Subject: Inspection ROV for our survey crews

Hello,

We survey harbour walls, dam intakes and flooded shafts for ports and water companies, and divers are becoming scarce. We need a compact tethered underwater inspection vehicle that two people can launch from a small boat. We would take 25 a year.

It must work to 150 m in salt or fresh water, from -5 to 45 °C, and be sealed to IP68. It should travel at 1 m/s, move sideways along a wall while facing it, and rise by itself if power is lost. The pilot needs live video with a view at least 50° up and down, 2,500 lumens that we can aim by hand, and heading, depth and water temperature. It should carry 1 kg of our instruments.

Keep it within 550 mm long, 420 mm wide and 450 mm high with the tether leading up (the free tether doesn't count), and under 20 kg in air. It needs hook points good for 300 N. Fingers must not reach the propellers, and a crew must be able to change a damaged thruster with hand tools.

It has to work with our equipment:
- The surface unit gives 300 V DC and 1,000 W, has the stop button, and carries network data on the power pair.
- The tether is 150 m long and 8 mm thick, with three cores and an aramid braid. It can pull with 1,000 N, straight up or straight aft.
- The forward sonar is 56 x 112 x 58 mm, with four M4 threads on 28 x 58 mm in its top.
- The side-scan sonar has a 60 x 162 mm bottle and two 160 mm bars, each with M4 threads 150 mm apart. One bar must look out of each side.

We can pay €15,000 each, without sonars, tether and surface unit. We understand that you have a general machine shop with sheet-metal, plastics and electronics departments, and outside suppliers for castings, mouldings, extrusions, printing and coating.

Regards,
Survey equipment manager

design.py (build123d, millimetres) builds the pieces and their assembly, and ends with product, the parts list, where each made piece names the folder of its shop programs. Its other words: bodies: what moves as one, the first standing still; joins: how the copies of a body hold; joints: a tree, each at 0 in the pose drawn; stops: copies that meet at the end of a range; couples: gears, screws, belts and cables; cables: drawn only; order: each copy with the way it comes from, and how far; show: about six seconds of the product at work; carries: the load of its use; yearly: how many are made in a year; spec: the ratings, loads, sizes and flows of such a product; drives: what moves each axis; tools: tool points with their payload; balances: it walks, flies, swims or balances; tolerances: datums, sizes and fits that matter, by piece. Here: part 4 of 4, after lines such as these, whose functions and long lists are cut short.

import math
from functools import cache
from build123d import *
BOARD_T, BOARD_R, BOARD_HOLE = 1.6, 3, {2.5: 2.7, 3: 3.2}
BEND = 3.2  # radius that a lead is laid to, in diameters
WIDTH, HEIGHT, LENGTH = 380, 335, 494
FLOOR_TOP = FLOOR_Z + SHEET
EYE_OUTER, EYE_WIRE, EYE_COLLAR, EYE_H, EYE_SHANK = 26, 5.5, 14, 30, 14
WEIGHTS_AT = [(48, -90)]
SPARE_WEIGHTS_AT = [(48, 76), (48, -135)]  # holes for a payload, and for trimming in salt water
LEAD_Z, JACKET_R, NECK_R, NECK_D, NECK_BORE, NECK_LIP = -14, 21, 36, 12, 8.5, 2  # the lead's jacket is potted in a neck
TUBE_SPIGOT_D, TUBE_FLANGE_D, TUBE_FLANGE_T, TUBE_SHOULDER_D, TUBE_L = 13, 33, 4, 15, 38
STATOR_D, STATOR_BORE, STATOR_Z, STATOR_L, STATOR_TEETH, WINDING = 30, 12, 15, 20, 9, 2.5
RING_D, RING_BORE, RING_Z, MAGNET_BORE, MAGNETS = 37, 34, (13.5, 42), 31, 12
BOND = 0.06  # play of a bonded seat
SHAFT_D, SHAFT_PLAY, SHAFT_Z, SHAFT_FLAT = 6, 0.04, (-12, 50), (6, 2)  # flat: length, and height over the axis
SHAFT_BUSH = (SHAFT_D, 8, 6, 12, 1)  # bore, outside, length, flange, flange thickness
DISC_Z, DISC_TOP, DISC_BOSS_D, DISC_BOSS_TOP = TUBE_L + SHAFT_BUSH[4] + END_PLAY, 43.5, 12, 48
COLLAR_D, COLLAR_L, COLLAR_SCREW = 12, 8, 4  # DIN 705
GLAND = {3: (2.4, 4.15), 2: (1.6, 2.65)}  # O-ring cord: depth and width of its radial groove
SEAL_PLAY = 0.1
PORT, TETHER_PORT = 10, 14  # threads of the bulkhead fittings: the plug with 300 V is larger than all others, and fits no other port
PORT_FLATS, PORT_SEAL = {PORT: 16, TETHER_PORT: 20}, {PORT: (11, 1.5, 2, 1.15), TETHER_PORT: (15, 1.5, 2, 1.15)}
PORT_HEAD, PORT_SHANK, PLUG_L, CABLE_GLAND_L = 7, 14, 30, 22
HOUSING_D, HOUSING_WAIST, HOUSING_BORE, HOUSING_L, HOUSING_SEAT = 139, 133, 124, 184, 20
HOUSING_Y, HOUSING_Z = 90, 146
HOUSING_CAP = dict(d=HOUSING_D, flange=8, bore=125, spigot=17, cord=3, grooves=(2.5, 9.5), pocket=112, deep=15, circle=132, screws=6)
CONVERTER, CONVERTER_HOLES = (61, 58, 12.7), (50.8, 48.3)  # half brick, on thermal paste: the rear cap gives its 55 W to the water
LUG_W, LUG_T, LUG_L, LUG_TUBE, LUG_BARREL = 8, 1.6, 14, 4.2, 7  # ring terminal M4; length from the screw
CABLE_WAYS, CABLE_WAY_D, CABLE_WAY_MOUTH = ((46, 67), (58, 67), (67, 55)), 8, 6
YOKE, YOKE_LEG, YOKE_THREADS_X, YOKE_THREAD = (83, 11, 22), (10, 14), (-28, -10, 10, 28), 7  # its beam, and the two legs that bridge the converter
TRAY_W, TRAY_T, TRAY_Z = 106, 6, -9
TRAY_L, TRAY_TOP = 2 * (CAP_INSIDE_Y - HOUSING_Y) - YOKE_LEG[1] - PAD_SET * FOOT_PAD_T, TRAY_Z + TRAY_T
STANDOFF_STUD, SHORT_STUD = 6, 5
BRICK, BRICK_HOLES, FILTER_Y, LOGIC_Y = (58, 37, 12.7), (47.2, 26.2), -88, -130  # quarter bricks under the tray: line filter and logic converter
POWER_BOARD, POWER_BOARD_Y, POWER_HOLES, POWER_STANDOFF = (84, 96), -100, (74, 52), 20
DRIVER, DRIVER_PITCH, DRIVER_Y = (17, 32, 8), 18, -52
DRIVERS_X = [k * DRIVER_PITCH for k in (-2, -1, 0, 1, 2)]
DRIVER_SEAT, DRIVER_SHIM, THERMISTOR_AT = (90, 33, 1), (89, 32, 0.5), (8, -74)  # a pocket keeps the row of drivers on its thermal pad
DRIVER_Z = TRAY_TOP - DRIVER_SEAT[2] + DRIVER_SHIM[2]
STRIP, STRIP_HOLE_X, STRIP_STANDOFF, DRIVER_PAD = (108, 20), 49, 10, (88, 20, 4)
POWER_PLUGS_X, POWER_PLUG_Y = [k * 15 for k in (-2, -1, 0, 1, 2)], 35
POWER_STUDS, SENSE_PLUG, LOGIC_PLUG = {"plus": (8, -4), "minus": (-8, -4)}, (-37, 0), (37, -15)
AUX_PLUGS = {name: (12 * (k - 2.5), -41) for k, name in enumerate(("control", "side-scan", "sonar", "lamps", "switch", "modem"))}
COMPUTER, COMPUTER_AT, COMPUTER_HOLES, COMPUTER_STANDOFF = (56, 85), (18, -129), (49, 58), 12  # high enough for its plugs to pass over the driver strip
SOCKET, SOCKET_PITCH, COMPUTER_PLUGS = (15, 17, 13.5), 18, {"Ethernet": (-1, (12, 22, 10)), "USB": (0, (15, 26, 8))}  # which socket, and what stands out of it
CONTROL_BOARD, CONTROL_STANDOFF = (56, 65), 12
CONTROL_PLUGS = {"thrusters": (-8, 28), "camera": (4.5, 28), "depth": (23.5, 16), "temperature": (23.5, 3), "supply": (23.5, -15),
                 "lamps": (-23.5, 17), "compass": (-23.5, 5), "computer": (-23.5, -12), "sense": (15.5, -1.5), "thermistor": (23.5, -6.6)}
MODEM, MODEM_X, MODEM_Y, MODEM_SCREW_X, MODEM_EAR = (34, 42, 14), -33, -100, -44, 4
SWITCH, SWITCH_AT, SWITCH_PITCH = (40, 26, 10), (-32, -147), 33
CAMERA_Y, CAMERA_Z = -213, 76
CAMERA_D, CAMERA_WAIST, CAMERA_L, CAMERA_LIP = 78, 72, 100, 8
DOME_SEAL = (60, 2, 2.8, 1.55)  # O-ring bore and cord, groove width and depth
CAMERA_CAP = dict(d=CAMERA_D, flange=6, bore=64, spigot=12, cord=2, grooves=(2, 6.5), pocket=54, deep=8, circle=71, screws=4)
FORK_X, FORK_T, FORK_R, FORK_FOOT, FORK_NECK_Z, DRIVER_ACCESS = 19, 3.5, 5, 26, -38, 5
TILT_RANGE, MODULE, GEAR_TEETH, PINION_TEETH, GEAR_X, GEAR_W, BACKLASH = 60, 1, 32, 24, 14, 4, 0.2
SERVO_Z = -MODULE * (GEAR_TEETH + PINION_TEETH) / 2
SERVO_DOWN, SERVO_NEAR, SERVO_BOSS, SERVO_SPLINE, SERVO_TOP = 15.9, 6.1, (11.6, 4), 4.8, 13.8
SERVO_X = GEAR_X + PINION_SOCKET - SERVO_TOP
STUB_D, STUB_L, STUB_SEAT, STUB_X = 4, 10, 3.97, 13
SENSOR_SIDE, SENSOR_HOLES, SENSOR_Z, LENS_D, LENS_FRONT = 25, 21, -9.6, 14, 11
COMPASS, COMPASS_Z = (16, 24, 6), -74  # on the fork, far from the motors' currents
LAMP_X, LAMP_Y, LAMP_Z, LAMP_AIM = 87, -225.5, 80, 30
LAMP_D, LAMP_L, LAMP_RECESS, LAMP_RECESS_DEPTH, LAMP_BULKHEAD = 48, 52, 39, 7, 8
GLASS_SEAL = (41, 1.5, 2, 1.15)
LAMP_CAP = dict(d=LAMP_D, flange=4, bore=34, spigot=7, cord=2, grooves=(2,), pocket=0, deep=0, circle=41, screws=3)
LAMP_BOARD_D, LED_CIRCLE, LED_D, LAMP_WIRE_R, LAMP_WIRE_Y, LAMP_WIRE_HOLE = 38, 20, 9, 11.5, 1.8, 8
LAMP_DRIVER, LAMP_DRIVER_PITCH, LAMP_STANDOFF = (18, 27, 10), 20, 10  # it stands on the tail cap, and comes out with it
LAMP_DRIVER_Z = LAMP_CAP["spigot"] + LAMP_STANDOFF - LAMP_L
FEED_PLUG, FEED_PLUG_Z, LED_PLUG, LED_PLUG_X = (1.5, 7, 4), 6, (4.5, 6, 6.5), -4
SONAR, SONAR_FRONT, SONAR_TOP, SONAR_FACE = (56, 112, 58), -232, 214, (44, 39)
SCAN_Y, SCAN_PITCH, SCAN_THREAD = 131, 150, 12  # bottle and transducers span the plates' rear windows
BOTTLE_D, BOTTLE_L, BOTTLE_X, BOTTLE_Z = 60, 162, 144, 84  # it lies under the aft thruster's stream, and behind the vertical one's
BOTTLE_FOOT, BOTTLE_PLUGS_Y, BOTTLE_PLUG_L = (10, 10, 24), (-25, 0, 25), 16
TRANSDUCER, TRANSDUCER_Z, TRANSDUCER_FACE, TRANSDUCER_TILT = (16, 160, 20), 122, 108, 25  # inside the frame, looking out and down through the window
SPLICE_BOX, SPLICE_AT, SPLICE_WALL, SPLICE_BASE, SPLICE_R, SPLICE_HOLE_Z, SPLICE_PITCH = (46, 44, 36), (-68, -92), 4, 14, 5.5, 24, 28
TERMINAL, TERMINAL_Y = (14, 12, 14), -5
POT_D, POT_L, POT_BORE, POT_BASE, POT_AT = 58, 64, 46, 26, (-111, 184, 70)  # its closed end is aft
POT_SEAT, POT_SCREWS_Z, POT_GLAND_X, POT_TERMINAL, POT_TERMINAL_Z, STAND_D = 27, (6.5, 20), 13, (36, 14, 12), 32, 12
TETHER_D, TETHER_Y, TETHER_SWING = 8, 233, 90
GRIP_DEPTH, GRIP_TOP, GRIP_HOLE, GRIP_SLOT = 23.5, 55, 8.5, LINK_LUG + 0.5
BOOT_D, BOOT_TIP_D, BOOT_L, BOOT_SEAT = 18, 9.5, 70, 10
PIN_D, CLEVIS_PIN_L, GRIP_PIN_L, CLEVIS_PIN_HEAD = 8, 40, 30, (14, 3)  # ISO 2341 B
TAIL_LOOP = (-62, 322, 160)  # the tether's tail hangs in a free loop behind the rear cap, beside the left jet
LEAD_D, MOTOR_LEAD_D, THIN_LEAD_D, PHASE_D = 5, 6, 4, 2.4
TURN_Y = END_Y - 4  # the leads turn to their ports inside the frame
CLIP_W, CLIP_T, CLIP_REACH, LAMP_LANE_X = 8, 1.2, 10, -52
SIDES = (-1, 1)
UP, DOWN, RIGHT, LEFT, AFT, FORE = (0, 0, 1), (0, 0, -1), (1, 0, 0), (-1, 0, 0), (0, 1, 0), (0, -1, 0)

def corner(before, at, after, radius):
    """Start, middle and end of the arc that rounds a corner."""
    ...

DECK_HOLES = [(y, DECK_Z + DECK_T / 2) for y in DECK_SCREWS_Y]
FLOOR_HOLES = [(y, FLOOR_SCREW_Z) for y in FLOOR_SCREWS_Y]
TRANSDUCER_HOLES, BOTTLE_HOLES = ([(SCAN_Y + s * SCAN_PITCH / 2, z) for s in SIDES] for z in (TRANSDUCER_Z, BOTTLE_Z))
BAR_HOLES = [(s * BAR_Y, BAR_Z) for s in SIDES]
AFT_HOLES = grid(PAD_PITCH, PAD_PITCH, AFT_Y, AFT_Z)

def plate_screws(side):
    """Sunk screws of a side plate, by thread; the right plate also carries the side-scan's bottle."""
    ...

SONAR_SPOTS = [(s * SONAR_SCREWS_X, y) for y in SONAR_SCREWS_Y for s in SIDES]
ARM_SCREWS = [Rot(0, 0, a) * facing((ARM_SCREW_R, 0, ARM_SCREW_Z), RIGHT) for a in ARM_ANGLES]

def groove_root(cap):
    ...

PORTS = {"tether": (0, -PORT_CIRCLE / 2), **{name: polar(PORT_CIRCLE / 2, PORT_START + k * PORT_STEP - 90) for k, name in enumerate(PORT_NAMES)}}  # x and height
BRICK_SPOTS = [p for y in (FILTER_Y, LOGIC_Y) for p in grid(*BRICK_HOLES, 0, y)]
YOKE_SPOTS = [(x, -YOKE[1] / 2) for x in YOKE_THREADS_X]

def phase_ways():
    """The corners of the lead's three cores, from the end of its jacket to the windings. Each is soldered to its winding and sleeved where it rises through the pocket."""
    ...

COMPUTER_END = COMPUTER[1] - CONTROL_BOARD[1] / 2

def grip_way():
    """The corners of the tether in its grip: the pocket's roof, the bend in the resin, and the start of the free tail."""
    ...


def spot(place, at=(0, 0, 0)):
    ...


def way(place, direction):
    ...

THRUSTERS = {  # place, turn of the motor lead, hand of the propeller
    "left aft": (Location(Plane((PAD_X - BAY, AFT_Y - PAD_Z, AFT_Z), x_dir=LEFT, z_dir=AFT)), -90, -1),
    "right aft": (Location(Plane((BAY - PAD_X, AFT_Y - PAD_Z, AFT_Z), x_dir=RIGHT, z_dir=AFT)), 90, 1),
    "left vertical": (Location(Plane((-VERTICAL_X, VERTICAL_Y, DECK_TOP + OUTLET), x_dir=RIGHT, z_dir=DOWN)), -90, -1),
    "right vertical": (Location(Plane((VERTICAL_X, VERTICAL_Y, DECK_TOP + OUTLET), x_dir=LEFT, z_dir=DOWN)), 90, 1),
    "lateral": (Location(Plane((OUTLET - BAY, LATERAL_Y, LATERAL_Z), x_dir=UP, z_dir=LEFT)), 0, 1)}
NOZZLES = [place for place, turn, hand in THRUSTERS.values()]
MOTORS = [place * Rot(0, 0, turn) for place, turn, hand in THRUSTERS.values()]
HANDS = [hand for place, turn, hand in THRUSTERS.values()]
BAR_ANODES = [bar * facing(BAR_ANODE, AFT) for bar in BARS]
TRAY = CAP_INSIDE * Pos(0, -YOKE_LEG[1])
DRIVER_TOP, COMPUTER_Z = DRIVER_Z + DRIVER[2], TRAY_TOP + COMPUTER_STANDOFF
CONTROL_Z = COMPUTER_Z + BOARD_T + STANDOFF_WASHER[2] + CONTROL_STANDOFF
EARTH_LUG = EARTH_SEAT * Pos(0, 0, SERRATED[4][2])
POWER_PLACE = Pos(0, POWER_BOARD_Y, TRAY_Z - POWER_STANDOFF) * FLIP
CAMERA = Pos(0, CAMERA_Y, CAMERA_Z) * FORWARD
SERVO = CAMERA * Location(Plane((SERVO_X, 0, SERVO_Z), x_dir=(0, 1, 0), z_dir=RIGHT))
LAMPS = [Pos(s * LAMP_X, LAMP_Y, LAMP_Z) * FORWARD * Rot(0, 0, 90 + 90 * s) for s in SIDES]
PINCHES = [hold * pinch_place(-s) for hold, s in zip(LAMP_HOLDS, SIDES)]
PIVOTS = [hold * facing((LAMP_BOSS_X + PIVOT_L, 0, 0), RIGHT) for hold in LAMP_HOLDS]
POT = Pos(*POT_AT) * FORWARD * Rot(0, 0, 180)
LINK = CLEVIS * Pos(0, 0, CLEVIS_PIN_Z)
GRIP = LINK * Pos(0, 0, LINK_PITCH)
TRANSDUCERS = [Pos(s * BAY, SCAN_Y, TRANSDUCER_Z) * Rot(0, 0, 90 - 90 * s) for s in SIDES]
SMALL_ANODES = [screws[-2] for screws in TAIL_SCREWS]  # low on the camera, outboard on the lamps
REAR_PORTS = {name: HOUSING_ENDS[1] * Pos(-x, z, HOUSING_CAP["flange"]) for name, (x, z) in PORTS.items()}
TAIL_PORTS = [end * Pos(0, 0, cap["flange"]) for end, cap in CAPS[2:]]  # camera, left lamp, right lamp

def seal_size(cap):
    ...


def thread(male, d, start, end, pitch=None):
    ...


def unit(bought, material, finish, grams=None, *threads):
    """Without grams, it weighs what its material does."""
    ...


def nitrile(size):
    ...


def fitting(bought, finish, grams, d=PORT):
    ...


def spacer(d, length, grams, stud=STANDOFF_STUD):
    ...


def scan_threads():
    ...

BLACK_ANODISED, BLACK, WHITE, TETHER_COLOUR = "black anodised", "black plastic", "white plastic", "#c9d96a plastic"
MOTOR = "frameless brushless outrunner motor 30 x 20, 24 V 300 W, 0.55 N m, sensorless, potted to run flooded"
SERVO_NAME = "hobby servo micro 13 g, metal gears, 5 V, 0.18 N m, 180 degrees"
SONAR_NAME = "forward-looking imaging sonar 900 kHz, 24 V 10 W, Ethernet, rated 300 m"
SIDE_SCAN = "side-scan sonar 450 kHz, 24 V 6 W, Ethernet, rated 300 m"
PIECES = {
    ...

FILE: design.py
    "Lifting eye": unit("marine eye bolt M6, ring 26, 40 kg, stainless A4, with thread lock", "stainless steel 316", "stainless steel", 19, thread(True, 6, (0, 0, 0), (0, 0, -EYE_SHANK))),
    "Shaft collar": unit("shaft collar 6 x 12 x 8, stainless A4", "stainless steel 316", "stainless steel", 5.2,
                         thread(False, COLLAR_SCREW, (-COLLAR_D / 2, 0, COLLAR_L / 2), (-SHAFT_D / 2, 0, COLLAR_L / 2))),
    "Shaft bush": unit("flanged plain bush 6 x 8 x 6, flange 12, plastic, water-lubricated", "filled PPS", "dark grey plastic", 0.3),
    "Tilt bush": unit("flanged plain bush 4 x 5.5 x 4, flange 9.5, plastic", "filled pa6 with solid lubricant", "dark grey plastic", 0.1),
    "Cable clip": unit("one-hole nylon saddle clip for a 5 mm lead, M4, black", "PA6", BLACK, 0.5),
    "Power standoff": spacer(3, POWER_STANDOFF, 4.45),
    "Strip standoff": spacer(3, STRIP_STANDOFF, 2.23),
    "Lamp standoff": spacer(3, LAMP_STANDOFF, 2.2, SHORT_STUD),
    "Computer standoff": spacer(2.5, COMPUTER_STANDOFF, 2.05, SHORT_STUD),
    "Control standoff": spacer(2.5, CONTROL_STANDOFF, 2.1),
    "Driver pad": unit("self-adhesive silicone foam strip 20 x 4", "silicone foam", "grey rubber", 3),
    "Thermal pad": unit("self-adhesive thermal pad 89 x 32 x 0.5, 3 W/mK", "silicone rubber", "blue rubber", 4),
    "Processor pad": unit("self-adhesive soft thermal gap pad 20 x 20 x 2, 5 W/mK", "silicone rubber", "blue rubber", 2.4),
    "Foot pad": unit("soft thermal gap pad 80 x 20 x 3, 5 W/mK, tacky on one side", "silicone rubber", "blue rubber", 14),
    "Tray thermistor": unit("NTC thermistor 10k in a ring lug M3, with its lead and plug", "copper, tinned", "tin", 1.5),
    "Earth lug": unit("bare ring terminal 2.5 mm2, M4", "copper, tinned", "tin", 1.2),
    "Bend relief": unit("moulded bend stiffener for an 8 mm cable, 18 x 70, 55 Shore D", "polyurethane rubber", TETHER_COLOUR, 9.5),
    "Housing O-ring": nitrile(seal_size(HOUSING_CAP)),
    "Camera O-ring": nitrile(seal_size(CAMERA_CAP)),
    "Lamp O-ring": nitrile(seal_size(LAMP_CAP)),
    "Dome O-ring": nitrile(DOME_SEAL),
    "Glass O-ring": nitrile(GLASS_SEAL),
    "Port O-ring": nitrile(PORT_SEAL[PORT]),
    "Tether O-ring": nitrile(PORT_SEAL[TETHER_PORT]),

    "Thruster stator": unit(MOTOR, "laminated silicon steel and copper, potted in epoxy", "#1f5c3a plastic", 85),
    "Thruster rotor": unit(MOTOR, "steel ring with neodymium magnets, epoxy coated", "dark grey paint", 56),
    "Motor driver": unit("brushless speed controller 24 V 30 A, sensorless, reversible, aluminium base", "circuit board on aluminium", "#1d4fa3 plastic", 14),
    "Power converter": unit("DC-DC bus converter, half brick, 300 V in, 24 V 1000 W out, isolated, with input fuse, thermal cut-out and keyed plugs", "potted module on aluminium", "dark grey plastic", 140),
    "Logic converter": unit("DC-DC converter, quarter brick, 300 V in, 24 V 50 W out, isolated, with input fuse and keyed plugs", "potted module on aluminium", "dark grey plastic", 63),
    "Line filter": unit("power-line blocking filter, quarter brick, 400 V DC 6 A: a 22 uH choke in each line, then 2.2 uF, damped, with keyed plugs", "potted module on aluminium", BLACK, 55),
    "Computer": unit("single-board computer 85 x 56, processor on its underside, 5 V 6 W", "circuit board", "green", 44),
    "Tether modem": unit("power-line Ethernet modem module, 80 Mbit/s, 300 V coupling, 24 V 2 W", "circuit board in a case", "grey plastic", 28),
    "Ethernet switch": unit("Ethernet switch module, 4 ports, 100 Mbit/s, 24 V 1 W, with latching plugs", "circuit board in a case", "grey plastic", 14),
    "Compass": unit("compass and attitude sensor module, I2C at 3.3 V, supply 5 V", "circuit board in a case", "#b3261e plastic", 4),
    "Bulkhead connector": fitting("underwater bulkhead connector M10 with its keyed plug, 3 to 8 pins, 20 A on 3 pins, rated 600 m", BLACK, 17),
    "Tether connector": fitting("underwater bulkhead connector M14 with its keyed plug, 3 pins, earth first, live contacts shrouded, 600 V 10 A, rated 600 m", BLACK, 30, TETHER_PORT),
    "Whip gland": fitting("underwater compression gland M10 for a 6 mm cable, rated 600 m", BLACK, 12),
    "Tether gland": fitting("underwater compression gland M14 for an 8 mm cable, rated 600 m", BLACK, 20, TETHER_PORT),
    "Depth sensor": fitting("pressure sensor 30 bar, I2C, 3.3 V, M10 bulkhead", "#b3261e paint", 8),
    "Temperature sensor": fitting("water temperature sensor, I2C, 3.3 V, M10 bulkhead", "#b3261e paint", 8),
    "Vent plug": fitting("enclosure vent and vacuum test plug, M10 bulkhead", "#b3261e paint", 9),
    "Anode": unit("zinc anode disc 30 x 10", "zinc", "grey paint", 46),
    "Small anode": unit("zinc anode collar 12 x 6, cast on a steel sleeve for M3", "zinc", "grey paint", 4.5),
    "Dome window": unit("acrylic dome port 64, wall 3.5, flange 71, rated 300 m", "acrylic", "clear", 27),
    "Camera module": unit("low-light camera module 1080p, USB, 5 V 1 W, M12 lens of 110 degrees", "circuit board with lens", BLACK, 14),
    "Tilt servo case": unit(SERVO_NAME + ", potentiometer", "pa6, glass-filled", BLACK, 12.7),
    "Tilt servo output": unit(SERVO_NAME + ", potentiometer", "brass", "brass", 0.7, thread(False, 2, (0, 0, SERVO_TOP), (0, 0, SERVO_TOP - 4))),
    "Lamp glass": unit("tempered glass disc 46 x 5", "glass", "clear", 21),
    "LED emitter": unit("white power LED 3535 with a 9 mm dome lens, 3 V 4 W, 500 lm", "ceramic and silicone", "#e3d92b plastic", 0.4),
    "Lamp driver": unit("potted LED driver, 24 V in, 1.3 A constant current, PWM dimming, dims itself above 70 C, with keyed plugs", "potted module", BLACK, 10),
    "Sonar head": unit(SONAR_NAME, "anodised aluminium", BLACK, 560,
                       *[thread(False, 4, (x, y - SONAR_FRONT, 0), (x, y - SONAR_FRONT, -8)) for x, y in SONAR_SPOTS]),
    "Sonar window": unit(SONAR_NAME, "polyurethane", "#b9c4bd plastic", 6),
    "Side-scan bottle": unit(SIDE_SCAN + ": electronics bottle", "anodised aluminium", BLACK, 620, *scan_threads()),
    "Side-scan transducer": unit(SIDE_SCAN + ": transducer bar, with its moulded lead and plug", "polyurethane", "dark grey plastic", 60, *scan_threads()),
    "Lamp terminal block": unit("terminal block, 3 poles, 10 A", "PA6 and brass", "orange plastic", 5),
    "Tether terminal block": unit("terminal block, 3 poles, 600 V 10 A", "PA6 and brass", "orange plastic", 10),
    "Splice potting": unit("epoxy potting resin, 25 ml", "epoxy resin", WHITE, 28),
    "Grip potting": unit("epoxy socketing resin, 6 ml", "epoxy resin", BLACK, 6.7),
    "Tether potting": unit("epoxy potting resin, 57 ml", "epoxy resin", WHITE, 63),
    "Lead potting": unit("epoxy potting resin, 6.3 ml", "epoxy resin", BLACK, 7),
}


def named(name, index=0, count=1):
    """The copies of a piece that belong to the index-th unit, count to a unit."""
    return [f"{name}-{index * count + k + 1}" for k in range(count)]


def numbers(name, first, last):
    return [f"{name}-{k}" for k in range(first, last + 1)]


def propeller_of(k):
    return f"{'Right' if HANDS[k] > 0 else 'Left'}-hand propeller-{HANDS[:k + 1].count(HANDS[k])}"


# ================================================================ bodies, joints and joins
LAMP_NAMES = ("left lamp", "right lamp")
LAMP_CLAMPS, HANGERS = ("Left lamp clamp-1", "Right lamp clamp-1"), ("Left hanger-1", "Right hanger-1")
FIVE, TWO = range(len(THRUSTERS)), range(2)
BODIES = {
    "frame": ["Deck-1"],
    **{f"{name} rotor": [propeller_of(k), *named("Propeller screw with thread lock", k, 2),
                         *[f"{piece}-{k + 1}" for piece in ("Thruster rotor", "Rotor disc", "Thruster shaft", "Shaft clip", "Shaft collar", "Collar screw with thread lock")]] for k, name in enumerate(THRUSTERS)},
    "camera": ["Camera cradle-1", "Camera module-1", *named("Camera screw", 0, 4), *named("Tilt stub", 0, 2)],
    "servo pinion": ["Tilt servo output-1", "Servo pinion-1", "Pinion screw with thread lock-1"],
    "tether link": ["Tether link-1", "Grip pin-1", "Clevis washer-2", "Split pin-2"],
    "tether grip": ["Tether grip-1", "Grip potting-1", "Bend relief-1"],
    **{name: [LAMP_CLAMPS[k], *named("LED emitter", k, 3), *named("Lamp standoff", k, 2), *named("Lamp driver screw", k, 2), *numbers("Tail cap screw", 4 + 2 * k, 5 + 2 * k),
              *[f"{piece}-{k + 2}" for piece in ("Bulkhead connector", "Port O-ring", "Small anode", "Small anode screw")],
              *[f"{piece}-{k + 1}" for piece in ("Lamp body", "Lamp bezel", "Lamp glass", "Glass O-ring", "Lamp board", "Lamp board screw", "Lamp driver", "Lamp cap", "Lamp O-ring",
                                                 "Pinch insert", "Pinch screw", "Pivot insert", "Friction washer", "Pivot washer", "Pivot screw with thread lock")]] for k, name in enumerate(LAMP_NAMES)}}
JOINTS = [
    *[{"name": f"{name} propeller", "type": "hinge", "on": "frame", "moves": f"{name} rotor", "at": spot(place, (0, 0, TUBE_L / 2)), "axis": way(place, UP)} for name, place in zip(THRUSTERS, NOZZLES)],
    {"name": "camera tilt", "type": "hinge", "on": "frame", "moves": "camera", "at": spot(CAMERA), "axis": LEFT, "range": [-TILT_RANGE, TILT_RANGE]},
    {"name": "tilt servo", "type": "hinge", "on": "frame", "moves": "servo pinion", "at": spot(SERVO, (0, 0, SERVO_TOP)), "axis": LEFT},
    {"name": "tether swing", "type": "hinge", "on": "frame", "moves": "tether link", "at": spot(LINK), "axis": LEFT, "range": [0, TETHER_SWING], "holds_by": "load"},
    {"name": "tether side swing", "type": "hinge", "on": "tether link", "moves": "tether grip", "at": spot(GRIP), "axis": AFT, "range": [-TETHER_SWING, TETHER_SWING],
     "after": {"tether swing": TETHER_SWING}, "holds_by": "load"},
    *[{"name": f"{name} aim", "type": "hinge", "on": "frame", "moves": name, "at": spot(PIVOTS[k]), "axis": LEFT, "range": [-LAMP_AIM, LAMP_AIM],
       "holds_by": [f"Friction washer-{k + 1}", HANGERS[k]]} for k, name in enumerate(LAMP_NAMES)]]
JOINS = [
    *[[bush, f"Bearing tube-{k + 1}", "press"] for k in FIVE for bush in named("Shaft bush", k, 2)],
    *[[nut, f"Nozzle-{k + 1}", "press"] for k in FIVE for nut in named("Pad insert", k, 4)],
    *[[f"{a}-{k + 1}", f"{b}-{k + 1}", how] for k in FIVE
      for a, b, how in (("Thruster stator", "Bearing tube", "glue"), ("Thruster rotor", "Rotor disc", "glue"), ("Thruster shaft", "Rotor disc", "glue"),
                        ("Lead potting", "Thruster stator", "glue"), ("Lead potting", "Bearing tube", "glue"), ("Lead potting", "Motor base", "glue"))],
    *[[f"{a}-{k + 1}", b, how] for k in TWO for a, b, how in (
        ("Tilt bush", "Camera chassis-1", "press"), ("Tilt stub", "Camera cradle-1", "press"), ("Grille", "Hood-1", "glue"),
        ("Pinch insert", LAMP_CLAMPS[k], "press"), ("Pivot insert", LAMP_CLAMPS[k], "press"), ("Lamp body", LAMP_CLAMPS[k], "clamp"))],
    *[[led, f"Lamp board-{k + 1}", "solder"] for k in TWO for led in named("LED emitter", k, 3)],
    ["Servo pinion-1", "Tilt servo output-1", "press"], ["Trim float-1", "Rod-2", "glue"], ["Compass-1", "Camera chassis-1", "glue"], ["Driver pad-1", "Driver strip-1", "glue"],
    ["Thermal pad-1", "Board tray-1", "glue"], ["Processor pad-1", "Heat block-1", "glue"], ["Foot pad-1", "Tray foot-1", "glue"],
    ["Grip potting-1", "Tether grip-1", "glue"], ["Bend relief-1", "Tether grip-1", "glue"],
    ["Splice potting-1", "Splice box-1", "glue"], ["Splice potting-1", "Lamp terminal block-1", "glue"],
    ["Tether potting-1", "Tether pot-1", "glue"], ["Tether potting-1", "Tether terminal block-1", "glue"]]


# ================================================================ order of assembly
def put(names, direction=None, travel=30):
    names = [names] if isinstance(names, str) else names
    return {"put": names, "from": direction, "travel": travel} if direction else {"put": names}


def poured(resin):
    return {"put": [resin], "in_place": "poured"}


def group(name, steps, direction, travel):
    """Built aside, then put in."""
    return [{"group": name, "steps": steps}, put("@" + name, direction, travel)]


def thruster_steps(k):
    one = lambda piece: f"{piece}-{k + 1}"
    nose, tail, pad = way(NOZZLES[k], DOWN), way(NOZZLES[k], UP), way(NOZZLES[k], RIGHT)
    bushes = named("Shaft bush", k, 2)
    rotor = [put(one("Rotor disc")), put(one("Thruster shaft"), nose), put(one("Shaft clip"), way(MOTORS[k], LEFT)), put(one("Thruster rotor"), nose)]
    motor = [put(one("Bearing tube")), put(bushes[0], nose), put(bushes[1], tail), put(one("Thruster stator"), tail), put(one("Motor base"), nose), poured(one("Lead potting")),
             *group(f"rotor {k + 1}", rotor, tail, 60), put(one("Shaft collar"), nose), put(one("Collar screw with thread lock"), way(MOTORS[k], LEFT), 45), put(one("Nose cone"), nose),
             put(named("Nose screw with thread lock", k, 2), nose, 50), put(propeller_of(k), tail, 45), put(named("Propeller screw with thread lock", k, 2), tail)]
    steps = [put(one("Nozzle")), put(named("Pad insert", k, 4), pad), *group(f"motor {k + 1}", motor, nose, 60),
             *[put(screw, way(NOZZLES[k] * place, UP)) for screw, place in zip(named("Arm screw", k, 4), ARM_SCREWS)]]
    return steps + ([put(f"Thruster bracket-{k - 1}", pad), put(named("Pad screw with thread lock", k - 2, 4), pad)] if k in (2, 3) else [])


def lamp_steps(k):
    """The board goes in with its pigtail soldered on; the driver is wired on the open cap, and takes the pigtail's plug outside the bore."""
    one = lambda piece: f"{piece}-{k + 1}"
    inward = (-SIDES[k], 0, 0)
    board = [put(one("Lamp board")), put(named("LED emitter", k, 3), FORE)]
    cap = [put(one("Lamp cap")), put(one("Lamp O-ring"), FORE), put(f"Port O-ring-{k + 2}", AFT), put(f"Bulkhead connector-{k + 2}", AFT),
           put(named("Lamp standoff", k, 2), FORE), put(one("Lamp driver"), FORE), put(named("Lamp driver screw", k, 2), FORE)]
    clamp = [put(LAMP_CLAMPS[k]), put(one("Pinch insert"), way(PINCHES[k], DOWN), 8), put(one("Pivot insert"), inward), put(one("Friction washer"), inward)]
    lamp = [put(one("Lamp body")), *group(f"lamp board {k + 1}", board, FORE, 30), put(one("Lamp board screw"), FORE), put(one("Glass O-ring"), FORE), put(one("Lamp glass"), FORE),
            put(one("Lamp bezel"), FORE), *group(f"lamp cap {k + 1}", cap, AFT, 45), put(numbers("Tail cap screw", 4 + 2 * k, 5 + 2 * k), AFT),
            *group(f"lamp clamp {k + 1}", clamp, AFT, 80), put(one("Pinch screw"), way(PINCHES[k], UP)), put(f"Small anode-{k + 2}", AFT), put(f"Small anode screw-{k + 2}", AFT)]
    return [put(HANGERS[k]), *group(LAMP_NAMES[k], lamp, (SIDES[k], 0, 0), 30), put(one("Pivot washer"), inward), put(one("Pivot screw with thread lock"), inward)]


def camera_steps():
    servo = [put(["Tilt servo case-1", "Tilt servo output-1"]), put("Servo pinion-1", RIGHT)]
    stubs = [{"put": [f"Tilt stub-{k + 1}"], "path": [[-s * (STUB_L + 1), 0, 0], [0, -30, 0]]} for k, s in enumerate(SIDES)]
    tail = [put("Camera cap-1"), put(named("Camera O-ring", 0, 2), FORE), put("Port O-ring-1", AFT), put("Bulkhead connector-1", AFT),
            put("Camera chassis-1", FORE), put(named("Chassis screw", 0, 2), FORE), *group("servo", servo, FORE, 60), put(named("Servo screw", 0, 2), LEFT), put("Pinion screw with thread lock-1", RIGHT),
            put("Tilt bush-1", RIGHT, 10), put("Tilt bush-2", LEFT, 10), put("Camera cradle-1", FORE, 40), *stubs,
            put("Camera module-1", FORE), put(named("Camera screw", 0, 4), FORE), put("Compass-1", UP)]
    return [put("Camera tube-1"), *group("camera tail", tail, AFT, 120), put(numbers("Tail cap screw", 1, 3) + ["Small anode-1"], AFT), put("Small anode screw-1", AFT),
            put("Dome O-ring-1", FORE), put("Dome window-1", FORE), put("Dome ring-1", FORE, 45)]


def housing_steps():
    tray = [put("Board tray-1"), put(["Tray yoke-1", "Thermal pad-1", "Heat block-1", "Tray thermistor-1"], UP), put(named("Heat block screw", 0, 2) + ["Thermistor screw-1"], UP),
            put(["Tray foot-1", "Line filter-1", "Logic converter-1"], DOWN), put("Foot pad-1", FORE),
            put(named("Yoke screw with thread lock", 0, len(YOKE_SPOTS)) + named("Foot screw with thread lock", 0, 2) + named("Brick screw", 0, len(BRICK_SPOTS)), DOWN)]
    rear = [put("Rear cap-1"), put(named("Housing O-ring", 1, 2), FORE), put(numbers("Port O-ring", 4, 14) + ["Tether O-ring-1"], AFT),
            put(numbers("Bulkhead connector", 4, 12) + ["Tether connector-1", "Depth sensor-1", "Temperature sensor-1"], AFT),
            put("Serrated washer M4-1", FORE), put("Earth lug-1", FORE), put("Earth screw with thread lock-1", FORE), put("Power converter-1", FORE), put(named("Converter screw", 0, 4), FORE),
            *group("tray", tray, FORE, 30), put(named("Tray screw with thread lock", 0, 4), FORE, 35),
            put(named("Power standoff", 0, 4), DOWN), put("Power board-1", DOWN), put(named("Power board screw", 0, 4), DOWN),
            put(named("Strip standoff", 0, 2), UP), put(named("Motor driver", 0, 5), UP), *group("strip", [put("Driver strip-1"), put("Driver pad-1", DOWN)], UP, 30), put(named("Strip screw", 0, 2), UP),
            put(["Tether modem-1", "Ethernet switch-1"], UP), put(named("Modem screw", 0, 2) + named("Switch screw", 0, 2), UP), put(named("Computer standoff", 0, 4) + ["Processor pad-1"], UP), put("Computer-1", UP),
            put(named("Standoff washer", 0, 4), UP), put(named("Control standoff", 0, 4), UP), put("Control board-1", UP), put(named("Control board screw", 0, 4), UP)]
    front = [put("Front cap-1"), put(named("Housing O-ring", 0, 2), AFT), put("Port O-ring-15", FORE), put("Vent plug-1", FORE), put("Anode-1", FORE), put("Anode screw-1", FORE)]
    screws = lambda k, out: [put(named(piece, k, HOUSING_CAP["screws"]), out) for piece in ("Serrated washer M3", "Housing screw")]
    return [put("Housing tube-1"), *group("front cap", front, FORE, 30), *screws(0, FORE), *group("rear cap with boards", rear, AFT, 185), *screws(1, AFT)]


def tether_steps():
    """Grip and splice are potted on the tether, and go on and off the finished frame together."""
    splice = [put("Tether pot-1"), put(["Port O-ring-16", "Tether O-ring-2"], AFT), put(["Whip gland-1", "Tether gland-1"], AFT),
              put("Tether terminal block-1", FORE, 40), poured("Tether potting-1"), put(named("Pot stand", 0, 2), DOWN)]
    grip = [put("Tether grip-1"), put("Bend relief-1", UP), poured("Grip potting-1"),
            put("Tether link-1", DOWN), put("Grip pin-1", FORE, GRIP_PIN_L), put("Clevis washer-2", AFT, 10), put("Split pin-2", RIGHT, 20)]
    return [*group("tether grip", grip, AFT, 40), put("Clevis pin-1", LEFT, CLEVIS_PIN_L), put("Clevis washer-1", RIGHT, 10), put("Split pin-1", AFT, 20),
            {"group": "tether splice", "steps": splice}, {"put": ["@tether splice"], "path": [[0, 0, 22], [0, 140, 0]]}, put(named("Stand screw", 0, 2), DOWN, 55)]


def floor_steps():
    splice = [put("Splice box-1"), put("Lamp terminal block-1", UP), poured("Splice potting-1")]
    return [put("Floor-1"), put(["Rod-1", "Rod-2", *named("Trim weight", 0, len(WEIGHTS_AT))], UP), *group("lamp splice", splice, UP, 30),
            put(named("Floor screw with thread lock", 0, 2 + 2 * len(WEIGHTS_AT)) + named("Splice box screw", 0, 2), DOWN), put("Trim float-1", UP, 45),
            put(named("Cable clip", 0, 4), UP), put(named("Clip screw", 0, 4), DOWN), put(named("Lock nut", 2, 4), UP), put("Anode-3", UP), put("Anode screw-3", UP)]


def plate_copies(piece, k, d, holes):
    """The screws or washers that sit in these holes of the k-th side plate."""
    before = len(plate_screws(-1)[d]) * k
    return [f"{piece} M{d}-{before + plate_screws(SIDES[k])[d].index(hole) + 1}" for hole in holes]


def plate_steps(k, d, holes):
    return [put(plate_copies(piece, k, d, holes), (SIDES[k], 0, 0)) for piece in ("Washer", "Thread-locked plate screw")]


def bar_steps(k):
    inboard = way(BAR_ANODES[k], UP)
    bar = [put(f"Cross bar-{k + 1}"), put(f"Small anode-{len(SMALL_ANODES) + k + 1}", inboard), put(f"Bar anode screw-{k + 1}", inboard)]
    return group(f"cross bar {k + 1}", bar, RIGHT, 30)


def side_steps(k):
    outward, inward = (SIDES[k], 0, 0), (-SIDES[k], 0, 0)
    plate = [put(("Left side plate-1", "Right side plate-1")[k]), *group(f"thruster {k + 1}", thruster_steps(k), inward, 30), *plate_steps(k, 3, AFT_HOLES),
             put(f"Side-scan transducer-{k + 1}", DOWN, 130), *plate_steps(k, 4, TRANSDUCER_HOLES)]
    if k == 1:
        plate += [put("Side-scan bottle-1", DOWN, 90), *plate_steps(k, 4, BOTTLE_HOLES)]
    return [*group(f"side {k + 1}", plate, outward, 130), *plate_steps(k, 4, DECK_HOLES + FLOOR_HOLES),
            {"put": named("Lock nut", k, len(FLOOR_HOLES)), "path": [[-12 * SIDES[k], 0, 0], [0, 0, 25], [0, -LENGTH, 0]]},
            *(bar_steps(0) + bar_steps(1) if k == 0 else []), *plate_steps(k, 5, BAR_HOLES)]


ORDER = [
    put("Deck-1"), put(named("Hood post", 0, 4), UP), put(named("Post washer", 0, 4), DOWN), put(named("Post screw with thread lock", 0, 4), DOWN),
    put("Tether clevis-1", UP), put(named("Clevis screw", 0, 4), UP), put(named("Lock nut", 3, 4), DOWN), put("Anode-2", DOWN), put("Anode screw-2", DOWN),
    *group("thruster 3", thruster_steps(2), UP, 30), *group("thruster 4", thruster_steps(3), UP, 30), put(named("Bracket screw with thread lock", 0, 4), UP),
    put(named("Housing saddle", 0, 2), DOWN), put(named("Saddle screw", 0, 4), UP), *group("electronics housing", housing_steps(), DOWN, 90),
    put(named("Housing strap", 0, 2), DOWN, 80), put(named("Housing strap screw", 0, 4), DOWN, 50),
    put("Thruster pylon-1", DOWN), *group("thruster 5", thruster_steps(4), DOWN, 30), put(named("Pylon washer", 0, 4), UP), put(named("Pylon screw with thread lock", 0, 4), UP, 50),
    put("Sonar spacer-1", DOWN), put(["Sonar head-1", "Sonar window-1"], DOWN), put(named("Sonar screw with thread lock", 0, 4), UP),
    *group("left hanger with lamp", lamp_steps(0), DOWN, 30), *group("right hanger with lamp", lamp_steps(1), DOWN, 30), put(named("Hanger screw with thread lock", 0, 4), DOWN),
    put("Camera saddle-1", DOWN, 70), put(named("Camera saddle screw", 0, 2), LEFT), put(named("Camera saddle screw", 1, 2), RIGHT),
    *group("camera", camera_steps(), DOWN, 70), put("Camera strap-1", DOWN, 50), put(named("Camera strap screw", 0, 2), DOWN, 35),
    *group("floor", floor_steps(), DOWN, 220), put(named("Deck screw with thread lock", 0, 2), UP), *side_steps(0), *side_steps(1),
    put(["Front float block-1", "Rear float block-1"], UP, 110), *group("hood", [put("Hood-1"), put(named("Grille", 0, 2), UP)], UP, 110),
    put(named("Hood washer", 0, 4), UP), put(named("Lifting eye", 0, 4), UP), *tether_steps()]


# ================================================================ cables
# Supply: the surface unit (isolated, fused, with a latching stop button that cuts the tether's power, and so all drives) sends 300 V DC, 4 A.
# 300 V: tether, tether pot, whip, the M14 tether connector. The tether modem taps the pair there, on the line side of the filter, whose chokes are 550 ohm and more to its carrier;
#   behind the filter hang the power converter and the logic converter. Inside, these pairs (orange) are sheathed.
# Earth: the tether's third core goes to a screw of its own in the rear cap, and to the insulation monitor at the surface. Bare end faces and serrated washers bond tube and front cap to it.
# 24 V, 42 A: power converter to the power board. Five shunts and five fuses of 20 A feed the five motor drivers (12.5 A each at full thrust).
#   The control board reads the five currents and the rail's voltage a thousand times a second. It keeps their sum under 36 A, less if the tray's thermistor passes 80 C, and stops a thruster
#   that passes 18 A; if that one still draws, it stops the others, and the whole 42 A opens its fuse. Plug-in fuses: 2 A for the lamps (1.1 A), 1 A for imaging sonar (0.45 A) and side-scan (0.25 A).
# 24 V, 2 A: logic converter to the power board, so that a fault on the thrusters' rail leaves control and video alive.
#   Plug-in fuses: 2 A for the control board (0.6 A), 1 A for the modem (0.1 A) and the Ethernet switch (0.05 A).
# 5 V, 2 A, twice, on the control board: one for the computer (1.2 A); one, short-proof and with a fuse of its own, for camera (0.2 A), tilt servo (0.7 A at stall) and compass.
# 3.3 V, 0.1 A: microcontroller, depth and temperature sensors, thermistor.
# Each thruster (about 6 kgf at 3800 rpm): motor driver, three silicone wires of 1.5 mm2 (18 A at peak torque), its port of 3 pins, a three-core lead; sensorless, no brake.
#   The control board pulses the drivers, and stops them a second after the last command.
# Ethernet (violet): the switch joins modem, computer, imaging sonar and side-scan. Each sonar has supply and data on a port of 6 pins.
# Camera, 8 pins: USB to the computer; servo pulse, 5 V and the compass's own bus from the control board. Lamps, 4 pins: 24 V and dimming pulse, parted in the splice box.
#   The control board has a series resistor and a clamp on each signal that leaves the hull.
def cable(d, corners, finish="black rubber", first="frame", last="frame", radius=None, fast=1):
    """A lead along straight runs, bent at each corner; fast: how many of its points move with the first body."""
    spots = [Vector(*p) for p in corners]
    through = [(spots[0], spots[1] - spots[0])]
    for before, at, after in zip(spots, spots[1:], spots[2:]):
        start, middle, end = corner(before, at, after, radius or BEND * d)
        through += [(start, at - before), (middle, end - start), (end, after - at)]
    through.append((spots[-1], spots[-1] - spots[-2]))
    through = [p for p, q in zip(through, through[1:]) if (p[0] - q[0]).length > 0.5] + through[-1:]
    bodies = [first] * fast + [last if first == last else "frame"] * (len(through) - fast - 1) + [last]
    return {"d": d, "finish": finish, "through": [[body, tuple(p), tuple(t.normalized())] for body, (p, t) in zip(bodies, through)]}


def tether():
    """From the surface through the grip, and in a free loop to its splice."""
    grip, (x, y, z) = [spot(GRIP, p) for p in grip_way()], spot(POT, (POT_GLAND_X, 0, POT_TERMINAL_Z))
    lead = cable(TETHER_D, [(18, TETHER_Y, 470), (0, TETHER_Y, 398), *grip[1:]], TETHER_COLOUR, "tether grip", "tether grip")
    loop = [(TAIL_LOOP, (-0.6, 0, -0.8)), ((x, POT_AT[1] + CABLE_GLAND_L, z), FORE), ((x, y, z), FORE)]
    return {**lead, "through": lead["through"] + [["frame", at, heading] for at, heading in loop]}


def to_port(name):
    """The last two corners of an outside lead: behind its port, and the end of its plug."""
    x, y, z = spot(REAR_PORTS[name], (0, 0, PLUG_L))
    return [(x, TURN_Y, z), (x, y, z)]


def from_motor(k, reach):
    return [spot(MOTORS[k], p) for p in ((JACKET_R, 0, LEAD_Z), (reach, 0, LEAD_Z))]


def cable_way(side, k, y):
    return side * CABLE_WAYS[k][0], y, HOUSING_Z + CABLE_WAYS[k][1]

def outside_cables():
    on_floor, in_box = FLOOR_TOP + LEAD_D / 2 + 0.1, FLOOR_TOP + SPLICE_HOLE_Z
    box_x, box_y, lane = SPLICE_AT[0], SPLICE_AT[1] + TERMINAL_Y, LAMP_LANE_X
    whip = spot(POT, (-POT_GLAND_X, 0, POT_TERMINAL_Z))
    plugs = [(BOTTLE_X - BOTTLE_D / 2 - BOTTLE_PLUG_L, SCAN_Y + y, BOTTLE_Z) for y in BOTTLE_PLUGS_Y]
    camera_plug, *lamp_plugs = [spot(place, (0, 0, PLUG_L)) for place in TAIL_PORTS]
    sonar_plug = (0, SONAR_FRONT + SONAR[1] + PLUG_L, SONAR_TOP - SONAR[2] / 2)
    bars = [spot(place, (-TRANSDUCER[0], 0, 0)) for place in TRANSDUCERS]
    rise_x = plugs[0][0] - 17
    cables = [
        tether(),
        cable(MOTOR_LEAD_D, [whip, (whip[0], TURN_Y, whip[2]), *to_port("tether")]),
        cable(MOTOR_LEAD_D, [*from_motor(4, CABLE_WAYS[1][1]), cable_way(-1, 1, -35), cable_way(-1, 1, TURN_Y), *to_port("lateral")]),
        cable(LEAD_D, [camera_plug, (0, -26, CAMERA_Z), cable_way(1, 0, -26), cable_way(1, 0, TURN_Y), *to_port("camera")]),
        cable(LEAD_D, [sonar_plug, (0, -72, sonar_plug[2]), cable_way(1, 1, -55), cable_way(1, 1, 68), (82, 68, 172), (82, 68, 120), (52, 68, 80), (52, TURN_Y, 80), *to_port("sonar")]),
        cable(LEAD_D, [plugs[2], (rise_x, *plugs[2][1:]), (rise_x, TURN_Y, BOTTLE_Z), *to_port("side-scan")]),
        cable(THIN_LEAD_D, [bars[1], (140, *bars[1][1:]), (rise_x, plugs[0][1], TRANSDUCER_Z), (rise_x, *plugs[0][1:]), plugs[0]]),
        cable(THIN_LEAD_D, [bars[0], (-148, *bars[0][1:]), (-148, SCAN_Y, on_floor), (rise_x, SCAN_Y, on_floor), (rise_x, *plugs[1][1:]), plugs[1]]),
        cable(LEAD_D, [(box_x, box_y + TERMINAL[1] / 2, in_box), (box_x, -55, in_box), (lane, -10, on_floor), (lane, 100, on_floor), (lane, SCAN_Y, on_floor + 6), (lane, 156, on_floor),
                       (lane, 200, on_floor), (-66, 200, 94), (-66, TURN_Y, 94), *to_port("lamps")]),
        cable(LEAD_D, [lamp_plugs[0], (-LAMP_X, -100, LAMP_Z), (-122, -70, 90), (-156, -62, 74), (-156, -76, 44), (-128, box_y, in_box), (box_x - TERMINAL[0] / 2, box_y, in_box)], first=LAMP_NAMES[0], radius=20),
        cable(LEAD_D, [lamp_plugs[1], (LAMP_X, box_y, LAMP_Z), (LAMP_X, box_y, in_box), (box_x + TERMINAL[0] / 2, box_y, in_box)], first=LAMP_NAMES[1], radius=22)]
    for k, s in enumerate(SIDES):
        aft, vertical = from_motor(k, 56), from_motor(2 + k, 70)
        cables += [cable(MOTOR_LEAD_D, [*aft, (aft[-1][0], TURN_Y, aft[-1][2]), *to_port(list(THRUSTERS)[k])]),
                   cable(MOTOR_LEAD_D, [*vertical, (s * 96, vertical[-1][1], cable_way(s, 2, 0)[2]), cable_way(s, 2, 122), cable_way(s, 2, TURN_Y), *to_port(list(THRUSTERS)[2 + k])])]
    return cables + [cable(PHASE_D, [spot(motor, p) for p in corners], "blue plastic") for motor in MOTORS for corners in phase_ways()]


def inside_cables():
    """In the electronics housing, measured like the tray. Every end lies on the rear cap or the tray, so that they are wired and drawn out as one."""
    wire = lambda d, finish, *corners: cable(d, [spot(TRAY, p) for p in corners], finish + " plastic")
    inner = YOKE_LEG[1] + HOUSING_CAP["flange"] + HOUSING_CAP["spigot"] - HOUSING_CAP["deep"] - PORT_SHANK

    def port(name, y, dx=0, dz=0):
        x, z = PORTS[name]
        return [(x + dx, y, z + dz), (x + dx, inner, z + dz)]

    def control(name, z, dx=0):
        x, y = (a + b for a, b in zip(COMPUTER_AT, CONTROL_PLUGS[name]))
        return [(x + dx, y, CONTROL_Z + BOARD_T), (x + dx, y, z)]

    def under(place, z):
        x, y, top = spot(POWER_PLACE, (*place, BOARD_T))
        return [(x, y, top), (x, y, z)]

    def aux(name, z):
        return under(AUX_PLUGS[name], z)

    def plug(name, y):
        (k, size), z = COMPUTER_PLUGS[name], COMPUTER_Z + BOARD_T + SOCKET[2] / 2
        x = COMPUTER_AT[0] + k * SOCKET_PITCH
        return [(x, COMPUTER_AT[1] + COMPUTER_END + size[1], z), (x, y, z)]

    def down(x, y, z, top):
        return [(x, y, z), (x, y, top)]

    edge, plug_z, driver_end = POWER_BOARD_Y + POWER_PLUG_Y, TRAY_Z - POWER_STANDOFF - BOARD_T - 2.5, DRIVER_Y + DRIVER[1] / 2
    converter, modem_top, switch_top, switch_x = YOKE_LEG[1] - CONVERTER[2], TRAY_TOP + MODEM[2], TRAY_TOP + SWITCH[2], SWITCH_AT[0] + SWITCH[0] / 2
    lug = spot(TRAY.inverse() * EARTH_LUG, (LUG_L, 0, LUG_TUBE / 2))
    brick_x, brick_z, filter_end, lane = BRICK[0] / 2, TRAY_Z - BRICK[2] / 2, FILTER_Y + BRICK[1] / 2, 22.5
    thermistor = (THERMISTOR_AT[0] + LUG_L, THERMISTOR_AT[1], TRAY_TOP + LUG_TUBE / 2)
    supply = (COMPUTER_AT[0] - COMPUTER[0] / 2, COMPUTER_AT[1] - 18, COMPUTER_Z + BOARD_T + 2)
    cables = [
        wire(3, "orange", *port("tether", -4)[::-1], (-lane, -8, brick_z), (-lane, filter_end, brick_z)),
        wire(3, "orange", (lane, filter_end, brick_z), (lane, converter, brick_z)),
        wire(2, "orange", *[(x, y, brick_z) for x, y in ((brick_x, FILTER_Y - 8), (38, FILTER_Y - 8), (38, LOGIC_Y + 13), (brick_x, LOGIC_Y + 13))]),
        wire(2, "red", (-brick_x, LOGIC_Y + 12, brick_z), (-50, LOGIC_Y + 12, brick_z), (-48, -104, -34), (-42, -102, -43), *under(LOGIC_PLUG, -44)[::-1]),
        wire(2, "#9acd32", lug, (10, *lug[1:]), (12, -4, -40), (4, -4, -51), (4, inner, -51)),
        wire(2, "orange", *port("tether", -14, -3, -3)[::-1], (-30, -22, -48), (-46, -28, -34), (-57, -40, -14), (-57, -66, 14), *down(-44, -86, 21, modem_top)),
        wire(2, "violet", *plug("Ethernet", -46), (-16, -46, 20), (-20, -134, 28), *down(-26, -142, 14, switch_top)),
        wire(2, "violet", *down(-32, -114, 18, modem_top)[::-1], *down(-36, -142, 18, switch_top)),
        wire(2, "violet", (switch_x, -151, -1.5), (52, -151, -1.5), (57, -126, -2), (57, -110, -14), (54, -60, -22), (44, -34, -38), *port("sonar", -10, 2)),
        wire(2, "violet", (switch_x, -151, 2), (48, -151, 2), (58, -112, 3), (58, -60, -4), (57, -36, -14), *port("side-scan", -12, 2)),
        wire(2, "grey", *plug("USB", -36), *port("camera", -10, 0, -2.5)),
        wire(2, "red", *aux("control", -44), (46, -141, -39), (55.5, -147, -14), (55.5, -147, 14), (50, -128, 30), (42, -128, 40), *control("supply", 40)[::-1]),
        wire(2, "red", *aux("lamps", -54), (-20, -100, -54), (-38, -60, -36), *port("lamps", -34, 0, -2)),
        wire(2, "red", *aux("sonar", -55), (14, -50, -56), *port("sonar", -14, -2)),
        wire(2, "red", *aux("side-scan", -52), (24, -60, -50), (36, -22, -30), *port("side-scan", -8, -2)),
        wire(2, "red", *aux("modem", -44), (-46, -141, -39), (-55, -136, -14), (-55, -136, 8), (-50, -124, 20), *down(-40, -112, 20, modem_top)),
        wire(2, "red", *aux("switch", -48), (-38, -146, -45), (-55.5, -146, -14), (-55.5, -146, 15), *down(-40, -153, 15, switch_top)),
        wire(2, "red", *control("computer", 36), (-24, -150, 36), (-24, supply[1], supply[2]), supply),
        wire(2, "grey", *under(SENSE_PLUG, -44), (43, -114, -42), (54.3, -117, -24), (54.3, -117, 0), (55.5, -120, 22), (46, -122, 38), *control("sense", 42)[::-1]),
        wire(1.5, "grey", thermistor, (49, *thermistor[1:]), (49, -76, 28), (50, -116, 23), (46, -127, 31), *control("thermistor", 35)[::-1]),
        wire(1.5, "white", *control("compass", 46), (12, -40, 48), *port("camera", -10, -2.2, 1)),
        wire(1.5, "white", *control("camera", 42), *port("camera", -20, 2.2, 1)),
        wire(1.5, "white", *control("lamps", 38), (-46, -106, 34), (-58, -100, 4), (-56, -96, -14), (-46, -84, -17), *port("lamps", -50, 0, 2)),
        wire(1.5, "grey", *control("depth", 38), (30, -80, 49), (8, -40, 55), *port("depth", -14)),
        wire(1.5, "grey", *control("temperature", 36), (50, -104, 32), (55, -90, 12), (54.6, -80, -14), (47, -72, -35), (24, -40, -54), (4, -16, -57), (-12, -5, -53), *port("temperature", -3))]
    for (stud_x, stud_y), colour in zip(POWER_STUDS.values(), ("red", "black")):
        x, y, top = spot(POWER_PLACE, (stud_x, stud_y, BOARD_T))
        cables.append(wire(4.5, colour, (x, converter, -16), (x, -24, -16), (x, -24, -48), (x, y, -48), (x, y, top)))
    # Each driver's pair wears a sleeve where it passes the tray; the wires are drawn bare of it
    for k, name in enumerate(("left aft", "left vertical", "lateral", "right vertical", "right aft")):
        x, slot, feed_z, phase_z = DRIVERS_X[k], POWER_PLUGS_X[k], DRIVER_Z + 2.5, DRIVER_TOP - 1.5
        for side, colour in ((-1, "red"), (1, "black")):
            cables.append(wire(PHASE_D, colour, *[(slot + side * 1.3, y, z) for y, z in ((edge, plug_z), (-22, plug_z), (-22, feed_z), (driver_end, feed_z))]))
        cables += [wire(PHASE_D, "blue", (x + dx, driver_end, phase_z), (x + dx, -28, phase_z), *port(name, -YOKE[1] - 3, dx)) for dx in (-3, 0, 3)]
        cables.append(wire(1.5, "white", *control("thrusters", 34 + k % 2 * 2, 2 * k - 4), *down(x + 6, driver_end - 4, 32, DRIVER_TOP)))
    return cables


def head_cables():
    """Inside the camera and the lamps. The video lead lies in two loose loops, from which the camera draws what it needs to look down.
    Each lamp board's pigtail lies in one turn, which reaches 35 out of the open bore."""
    plug_z, board_z = -CAMERA_L - CAMERA_CAP["flange"] + PORT_SHANK, SENSOR_Z + BOARD_T / 2
    loops = [(x, 21, z) for x, z in ((-8, board_z), (-8, -23), (16, -23), (16, -38), (-16, -38), (-16, -53), (14, -53))]
    video = [(-8, SENSOR_SIDE / 2, board_z), *loops, (8, 16, -68), (0, 1.5, -77), (0, 1.5, plug_z)]
    servo = [(SERVO_X + 4 - SERVO_DOWN, SERVO_NEAR, SERVO_Z), (SERVO_X + 4 - SERVO_DOWN, 15, SERVO_Z), (-6, 12, -54), (0, -1.5, -72), (0, -1.5, plug_z)]
    cores = ((-1.3, "red plastic"), (0, "black plastic"), (1.3, "white plastic"))
    cables = [cable(2, [spot(CAMERA, p) for p in video], "grey plastic", first="camera")]
    compass = [(FORK_X - COMPASS[2], 0, COMPASS_Z + 8), (3.5, 0, COMPASS_Z + 8), (3.5, 0, plug_z)]
    cables.append(cable(1.5, [spot(CAMERA, p) for p in compass], "white plastic"))
    cables += [cable(1.2, [spot(CAMERA, (x + shift, y, z)) for x, y, z in servo], colour) for shift, colour in cores]
    shank, socket = PORT_SHANK - LAMP_L - LAMP_CAP["flange"], LAMP_DRIVER_Z + FEED_PLUG_Z
    for lamp, name in zip(LAMPS, LAMP_NAMES):
        for y, colour in cores:
            feed = [(0, y, shank), (0, y, shank + 4), (15, y, shank + 4), (15, y, socket), (LAMP_DRIVER[0] / 2 + FEED_PLUG[0], y, socket)]
            cables.append(cable(1.2, [spot(lamp, p) for p in feed], colour, name, name))
        for s, colour in zip(SIDES, ("black", "red")):
            r, z = LAMP_WIRE_R, LAMP_DRIVER_Z + LAMP_DRIVER[2] + 4.4 + s
            loop = [(-r, s * LAMP_WIRE_Y), (-r, r), (r, r), (r, -r), (LED_PLUG_X, -r), (LED_PLUG_X, -LED_PLUG[1] / 2)]
            cables.append(cable(1.4, [spot(lamp, (*loop[0], -LAMP_RECESS_DEPTH))] + [spot(lamp, (*p, z)) for p in loop], colour + " plastic", name, name))
    return cables


PROPELLERS = [f"{name} propeller" for name in THRUSTERS]
TILT_RATIO = GEAR_TEETH / PINION_TEETH


def running(turns, **others):
    return {**{joint: -360 * n * hand for joint, n, hand in zip(PROPELLERS, turns, HANDS)}, **{name.replace("_", " "): angle for name, angle in others.items()}}


def held(*rounds):
    """Seal faces and seats that are turned closer than usual: diameter, z and fit."""
    return {"general": "ISO 2768-mK", "features": [{"at": [d / 2, 0, z], "size": fit, "ra": 0.8} for d, z, fit in rounds]}


product = {
    "name": "Compact underwater inspection ROV",
    "yearly": 25,
    "pieces": PIECES,
    "bodies": BODIES,
    "joins": JOINS,
    "joints": JOINTS,
    "stops": [*[{"joint": f"{name} aim", "at": s * LAMP_AIM, "between": [LAMP_CLAMPS[k], HANGERS[k]]} for k, name in enumerate(LAMP_NAMES) for s in SIDES],
              *[{"joint": "tether swing", "at": at, "between": ["Tether link-1", "Tether clevis-1"]} for at in (0, TETHER_SWING)],
              *[{"joint": "tether side swing", "at": s * TETHER_SWING, "between": ["Tether grip-1", "Tether link-1"]} for s in SIDES]],
    "couples": [{"follows": "tilt servo", "drive": "camera tilt", "ratio": -TILT_RATIO, "between": ["Servo pinion-1", "Camera cradle-1"]}],
    "drives": [
        *[{"joint": joint, "by": [f"Thruster stator-{k + 1}", f"Thruster rotor-{k + 1}"], "rated": 0.55, "peak": 0.8, "speed": 3800 * 6} for k, joint in enumerate(PROPELLERS)],
        {"joint": "camera tilt", "by": ["Tilt servo case-1", "Tilt servo output-1"], "rated": 0.07, "peak": 0.22, "speed": 60}],
    "tools": [{"on": "Floor-1", "at": [0, SPARE_WEIGHTS_AT[0][1], FLOOR_TOP], "payload_kg": 1}],
    "balances": True,
    "cables": outside_cables() + inside_cables() + head_cables(),
    # Leads are laid in the saddles and plugged before the hood goes on; the order lists only the solid pieces
    "order": ORDER,
    "show": [
        {"light": True, "seconds": 0.5},
        {"move": running((0, 0, 4, 4, 0), camera_tilt=-TILT_RANGE), "seconds": 1.5},
        {"move": running((6, 6, 5, 5, 0), camera_tilt=TILT_RANGE, left_lamp_aim=20, right_lamp_aim=20, tether_swing=60), "seconds": 1.5},
        {"move": running((9, 3, 6, 6, 5), tether_side_swing=-30), "seconds": 1},
        {"move": running((10, 4, 8, 8, 6), camera_tilt=0, left_lamp_aim=0, right_lamp_aim=0, tether_swing=0, tether_side_swing=0), "seconds": 1.5}],
    "carries": [{"on": ["Tether grip-1"], "newtons": 1000, "way": UP}, {"on": ["Clevis pin-1"], "newtons": 1000, "way": AFT}, {"on": named("Lifting eye", 0, 4), "newtons": 300, "way": UP}],
    "tolerances": {
        "Housing tube": held(*[(HOUSING_CAP["bore"], e * (HOUSING_L - HOUSING_SEAT) / 2, "H8") for e in SIDES]),
        "Camera tube": held((CAMERA_CAP["bore"], CAMERA_CAP["spigot"] / 2 - CAMERA_L, "H8")),
        "Lamp body": held((LAMP_CAP["bore"], LAMP_CAP["spigot"] / 2 - LAMP_L, "H8")),
        **{name: held((cap["bore"] - SEAL_PLAY, -1, "h8"), *[(groove_root(cap), -z - GLAND[cap["cord"]][1] / 2, "h9") for z in cap["grooves"]])
           for name, cap in (("Front cap", HOUSING_CAP), ("Rear cap", HOUSING_CAP), ("Camera cap", CAMERA_CAP), ("Lamp cap", LAMP_CAP))},
        "Thruster shaft": held((SHAFT_D - SHAFT_PLAY, TUBE_L / 2, "h7")),
        "Bearing tube": held((SHAFT_BUSH[1], TUBE_L / 2, "H7"), (STATOR_BORE - BOND, STATOR_Z + STATOR_L / 2, "h7")),
        "Rotor disc": held((SHAFT_D, DISC_TOP, "H7"), (RING_BORE - BOND, RING_Z[1] - 1, "h7"))},
    "spec": {"size": [LENGTH, WIDTH, spot(GRIP)[2] + GRIP_TOP - BOOT_SEAT + BOOT_L], "grams": 15000, "depth_m": 150, "volts": 300, "watts": 1000, "ip": 68, "use": "underwater vehicle, salt water", "celsius": [-5, 45]},
}
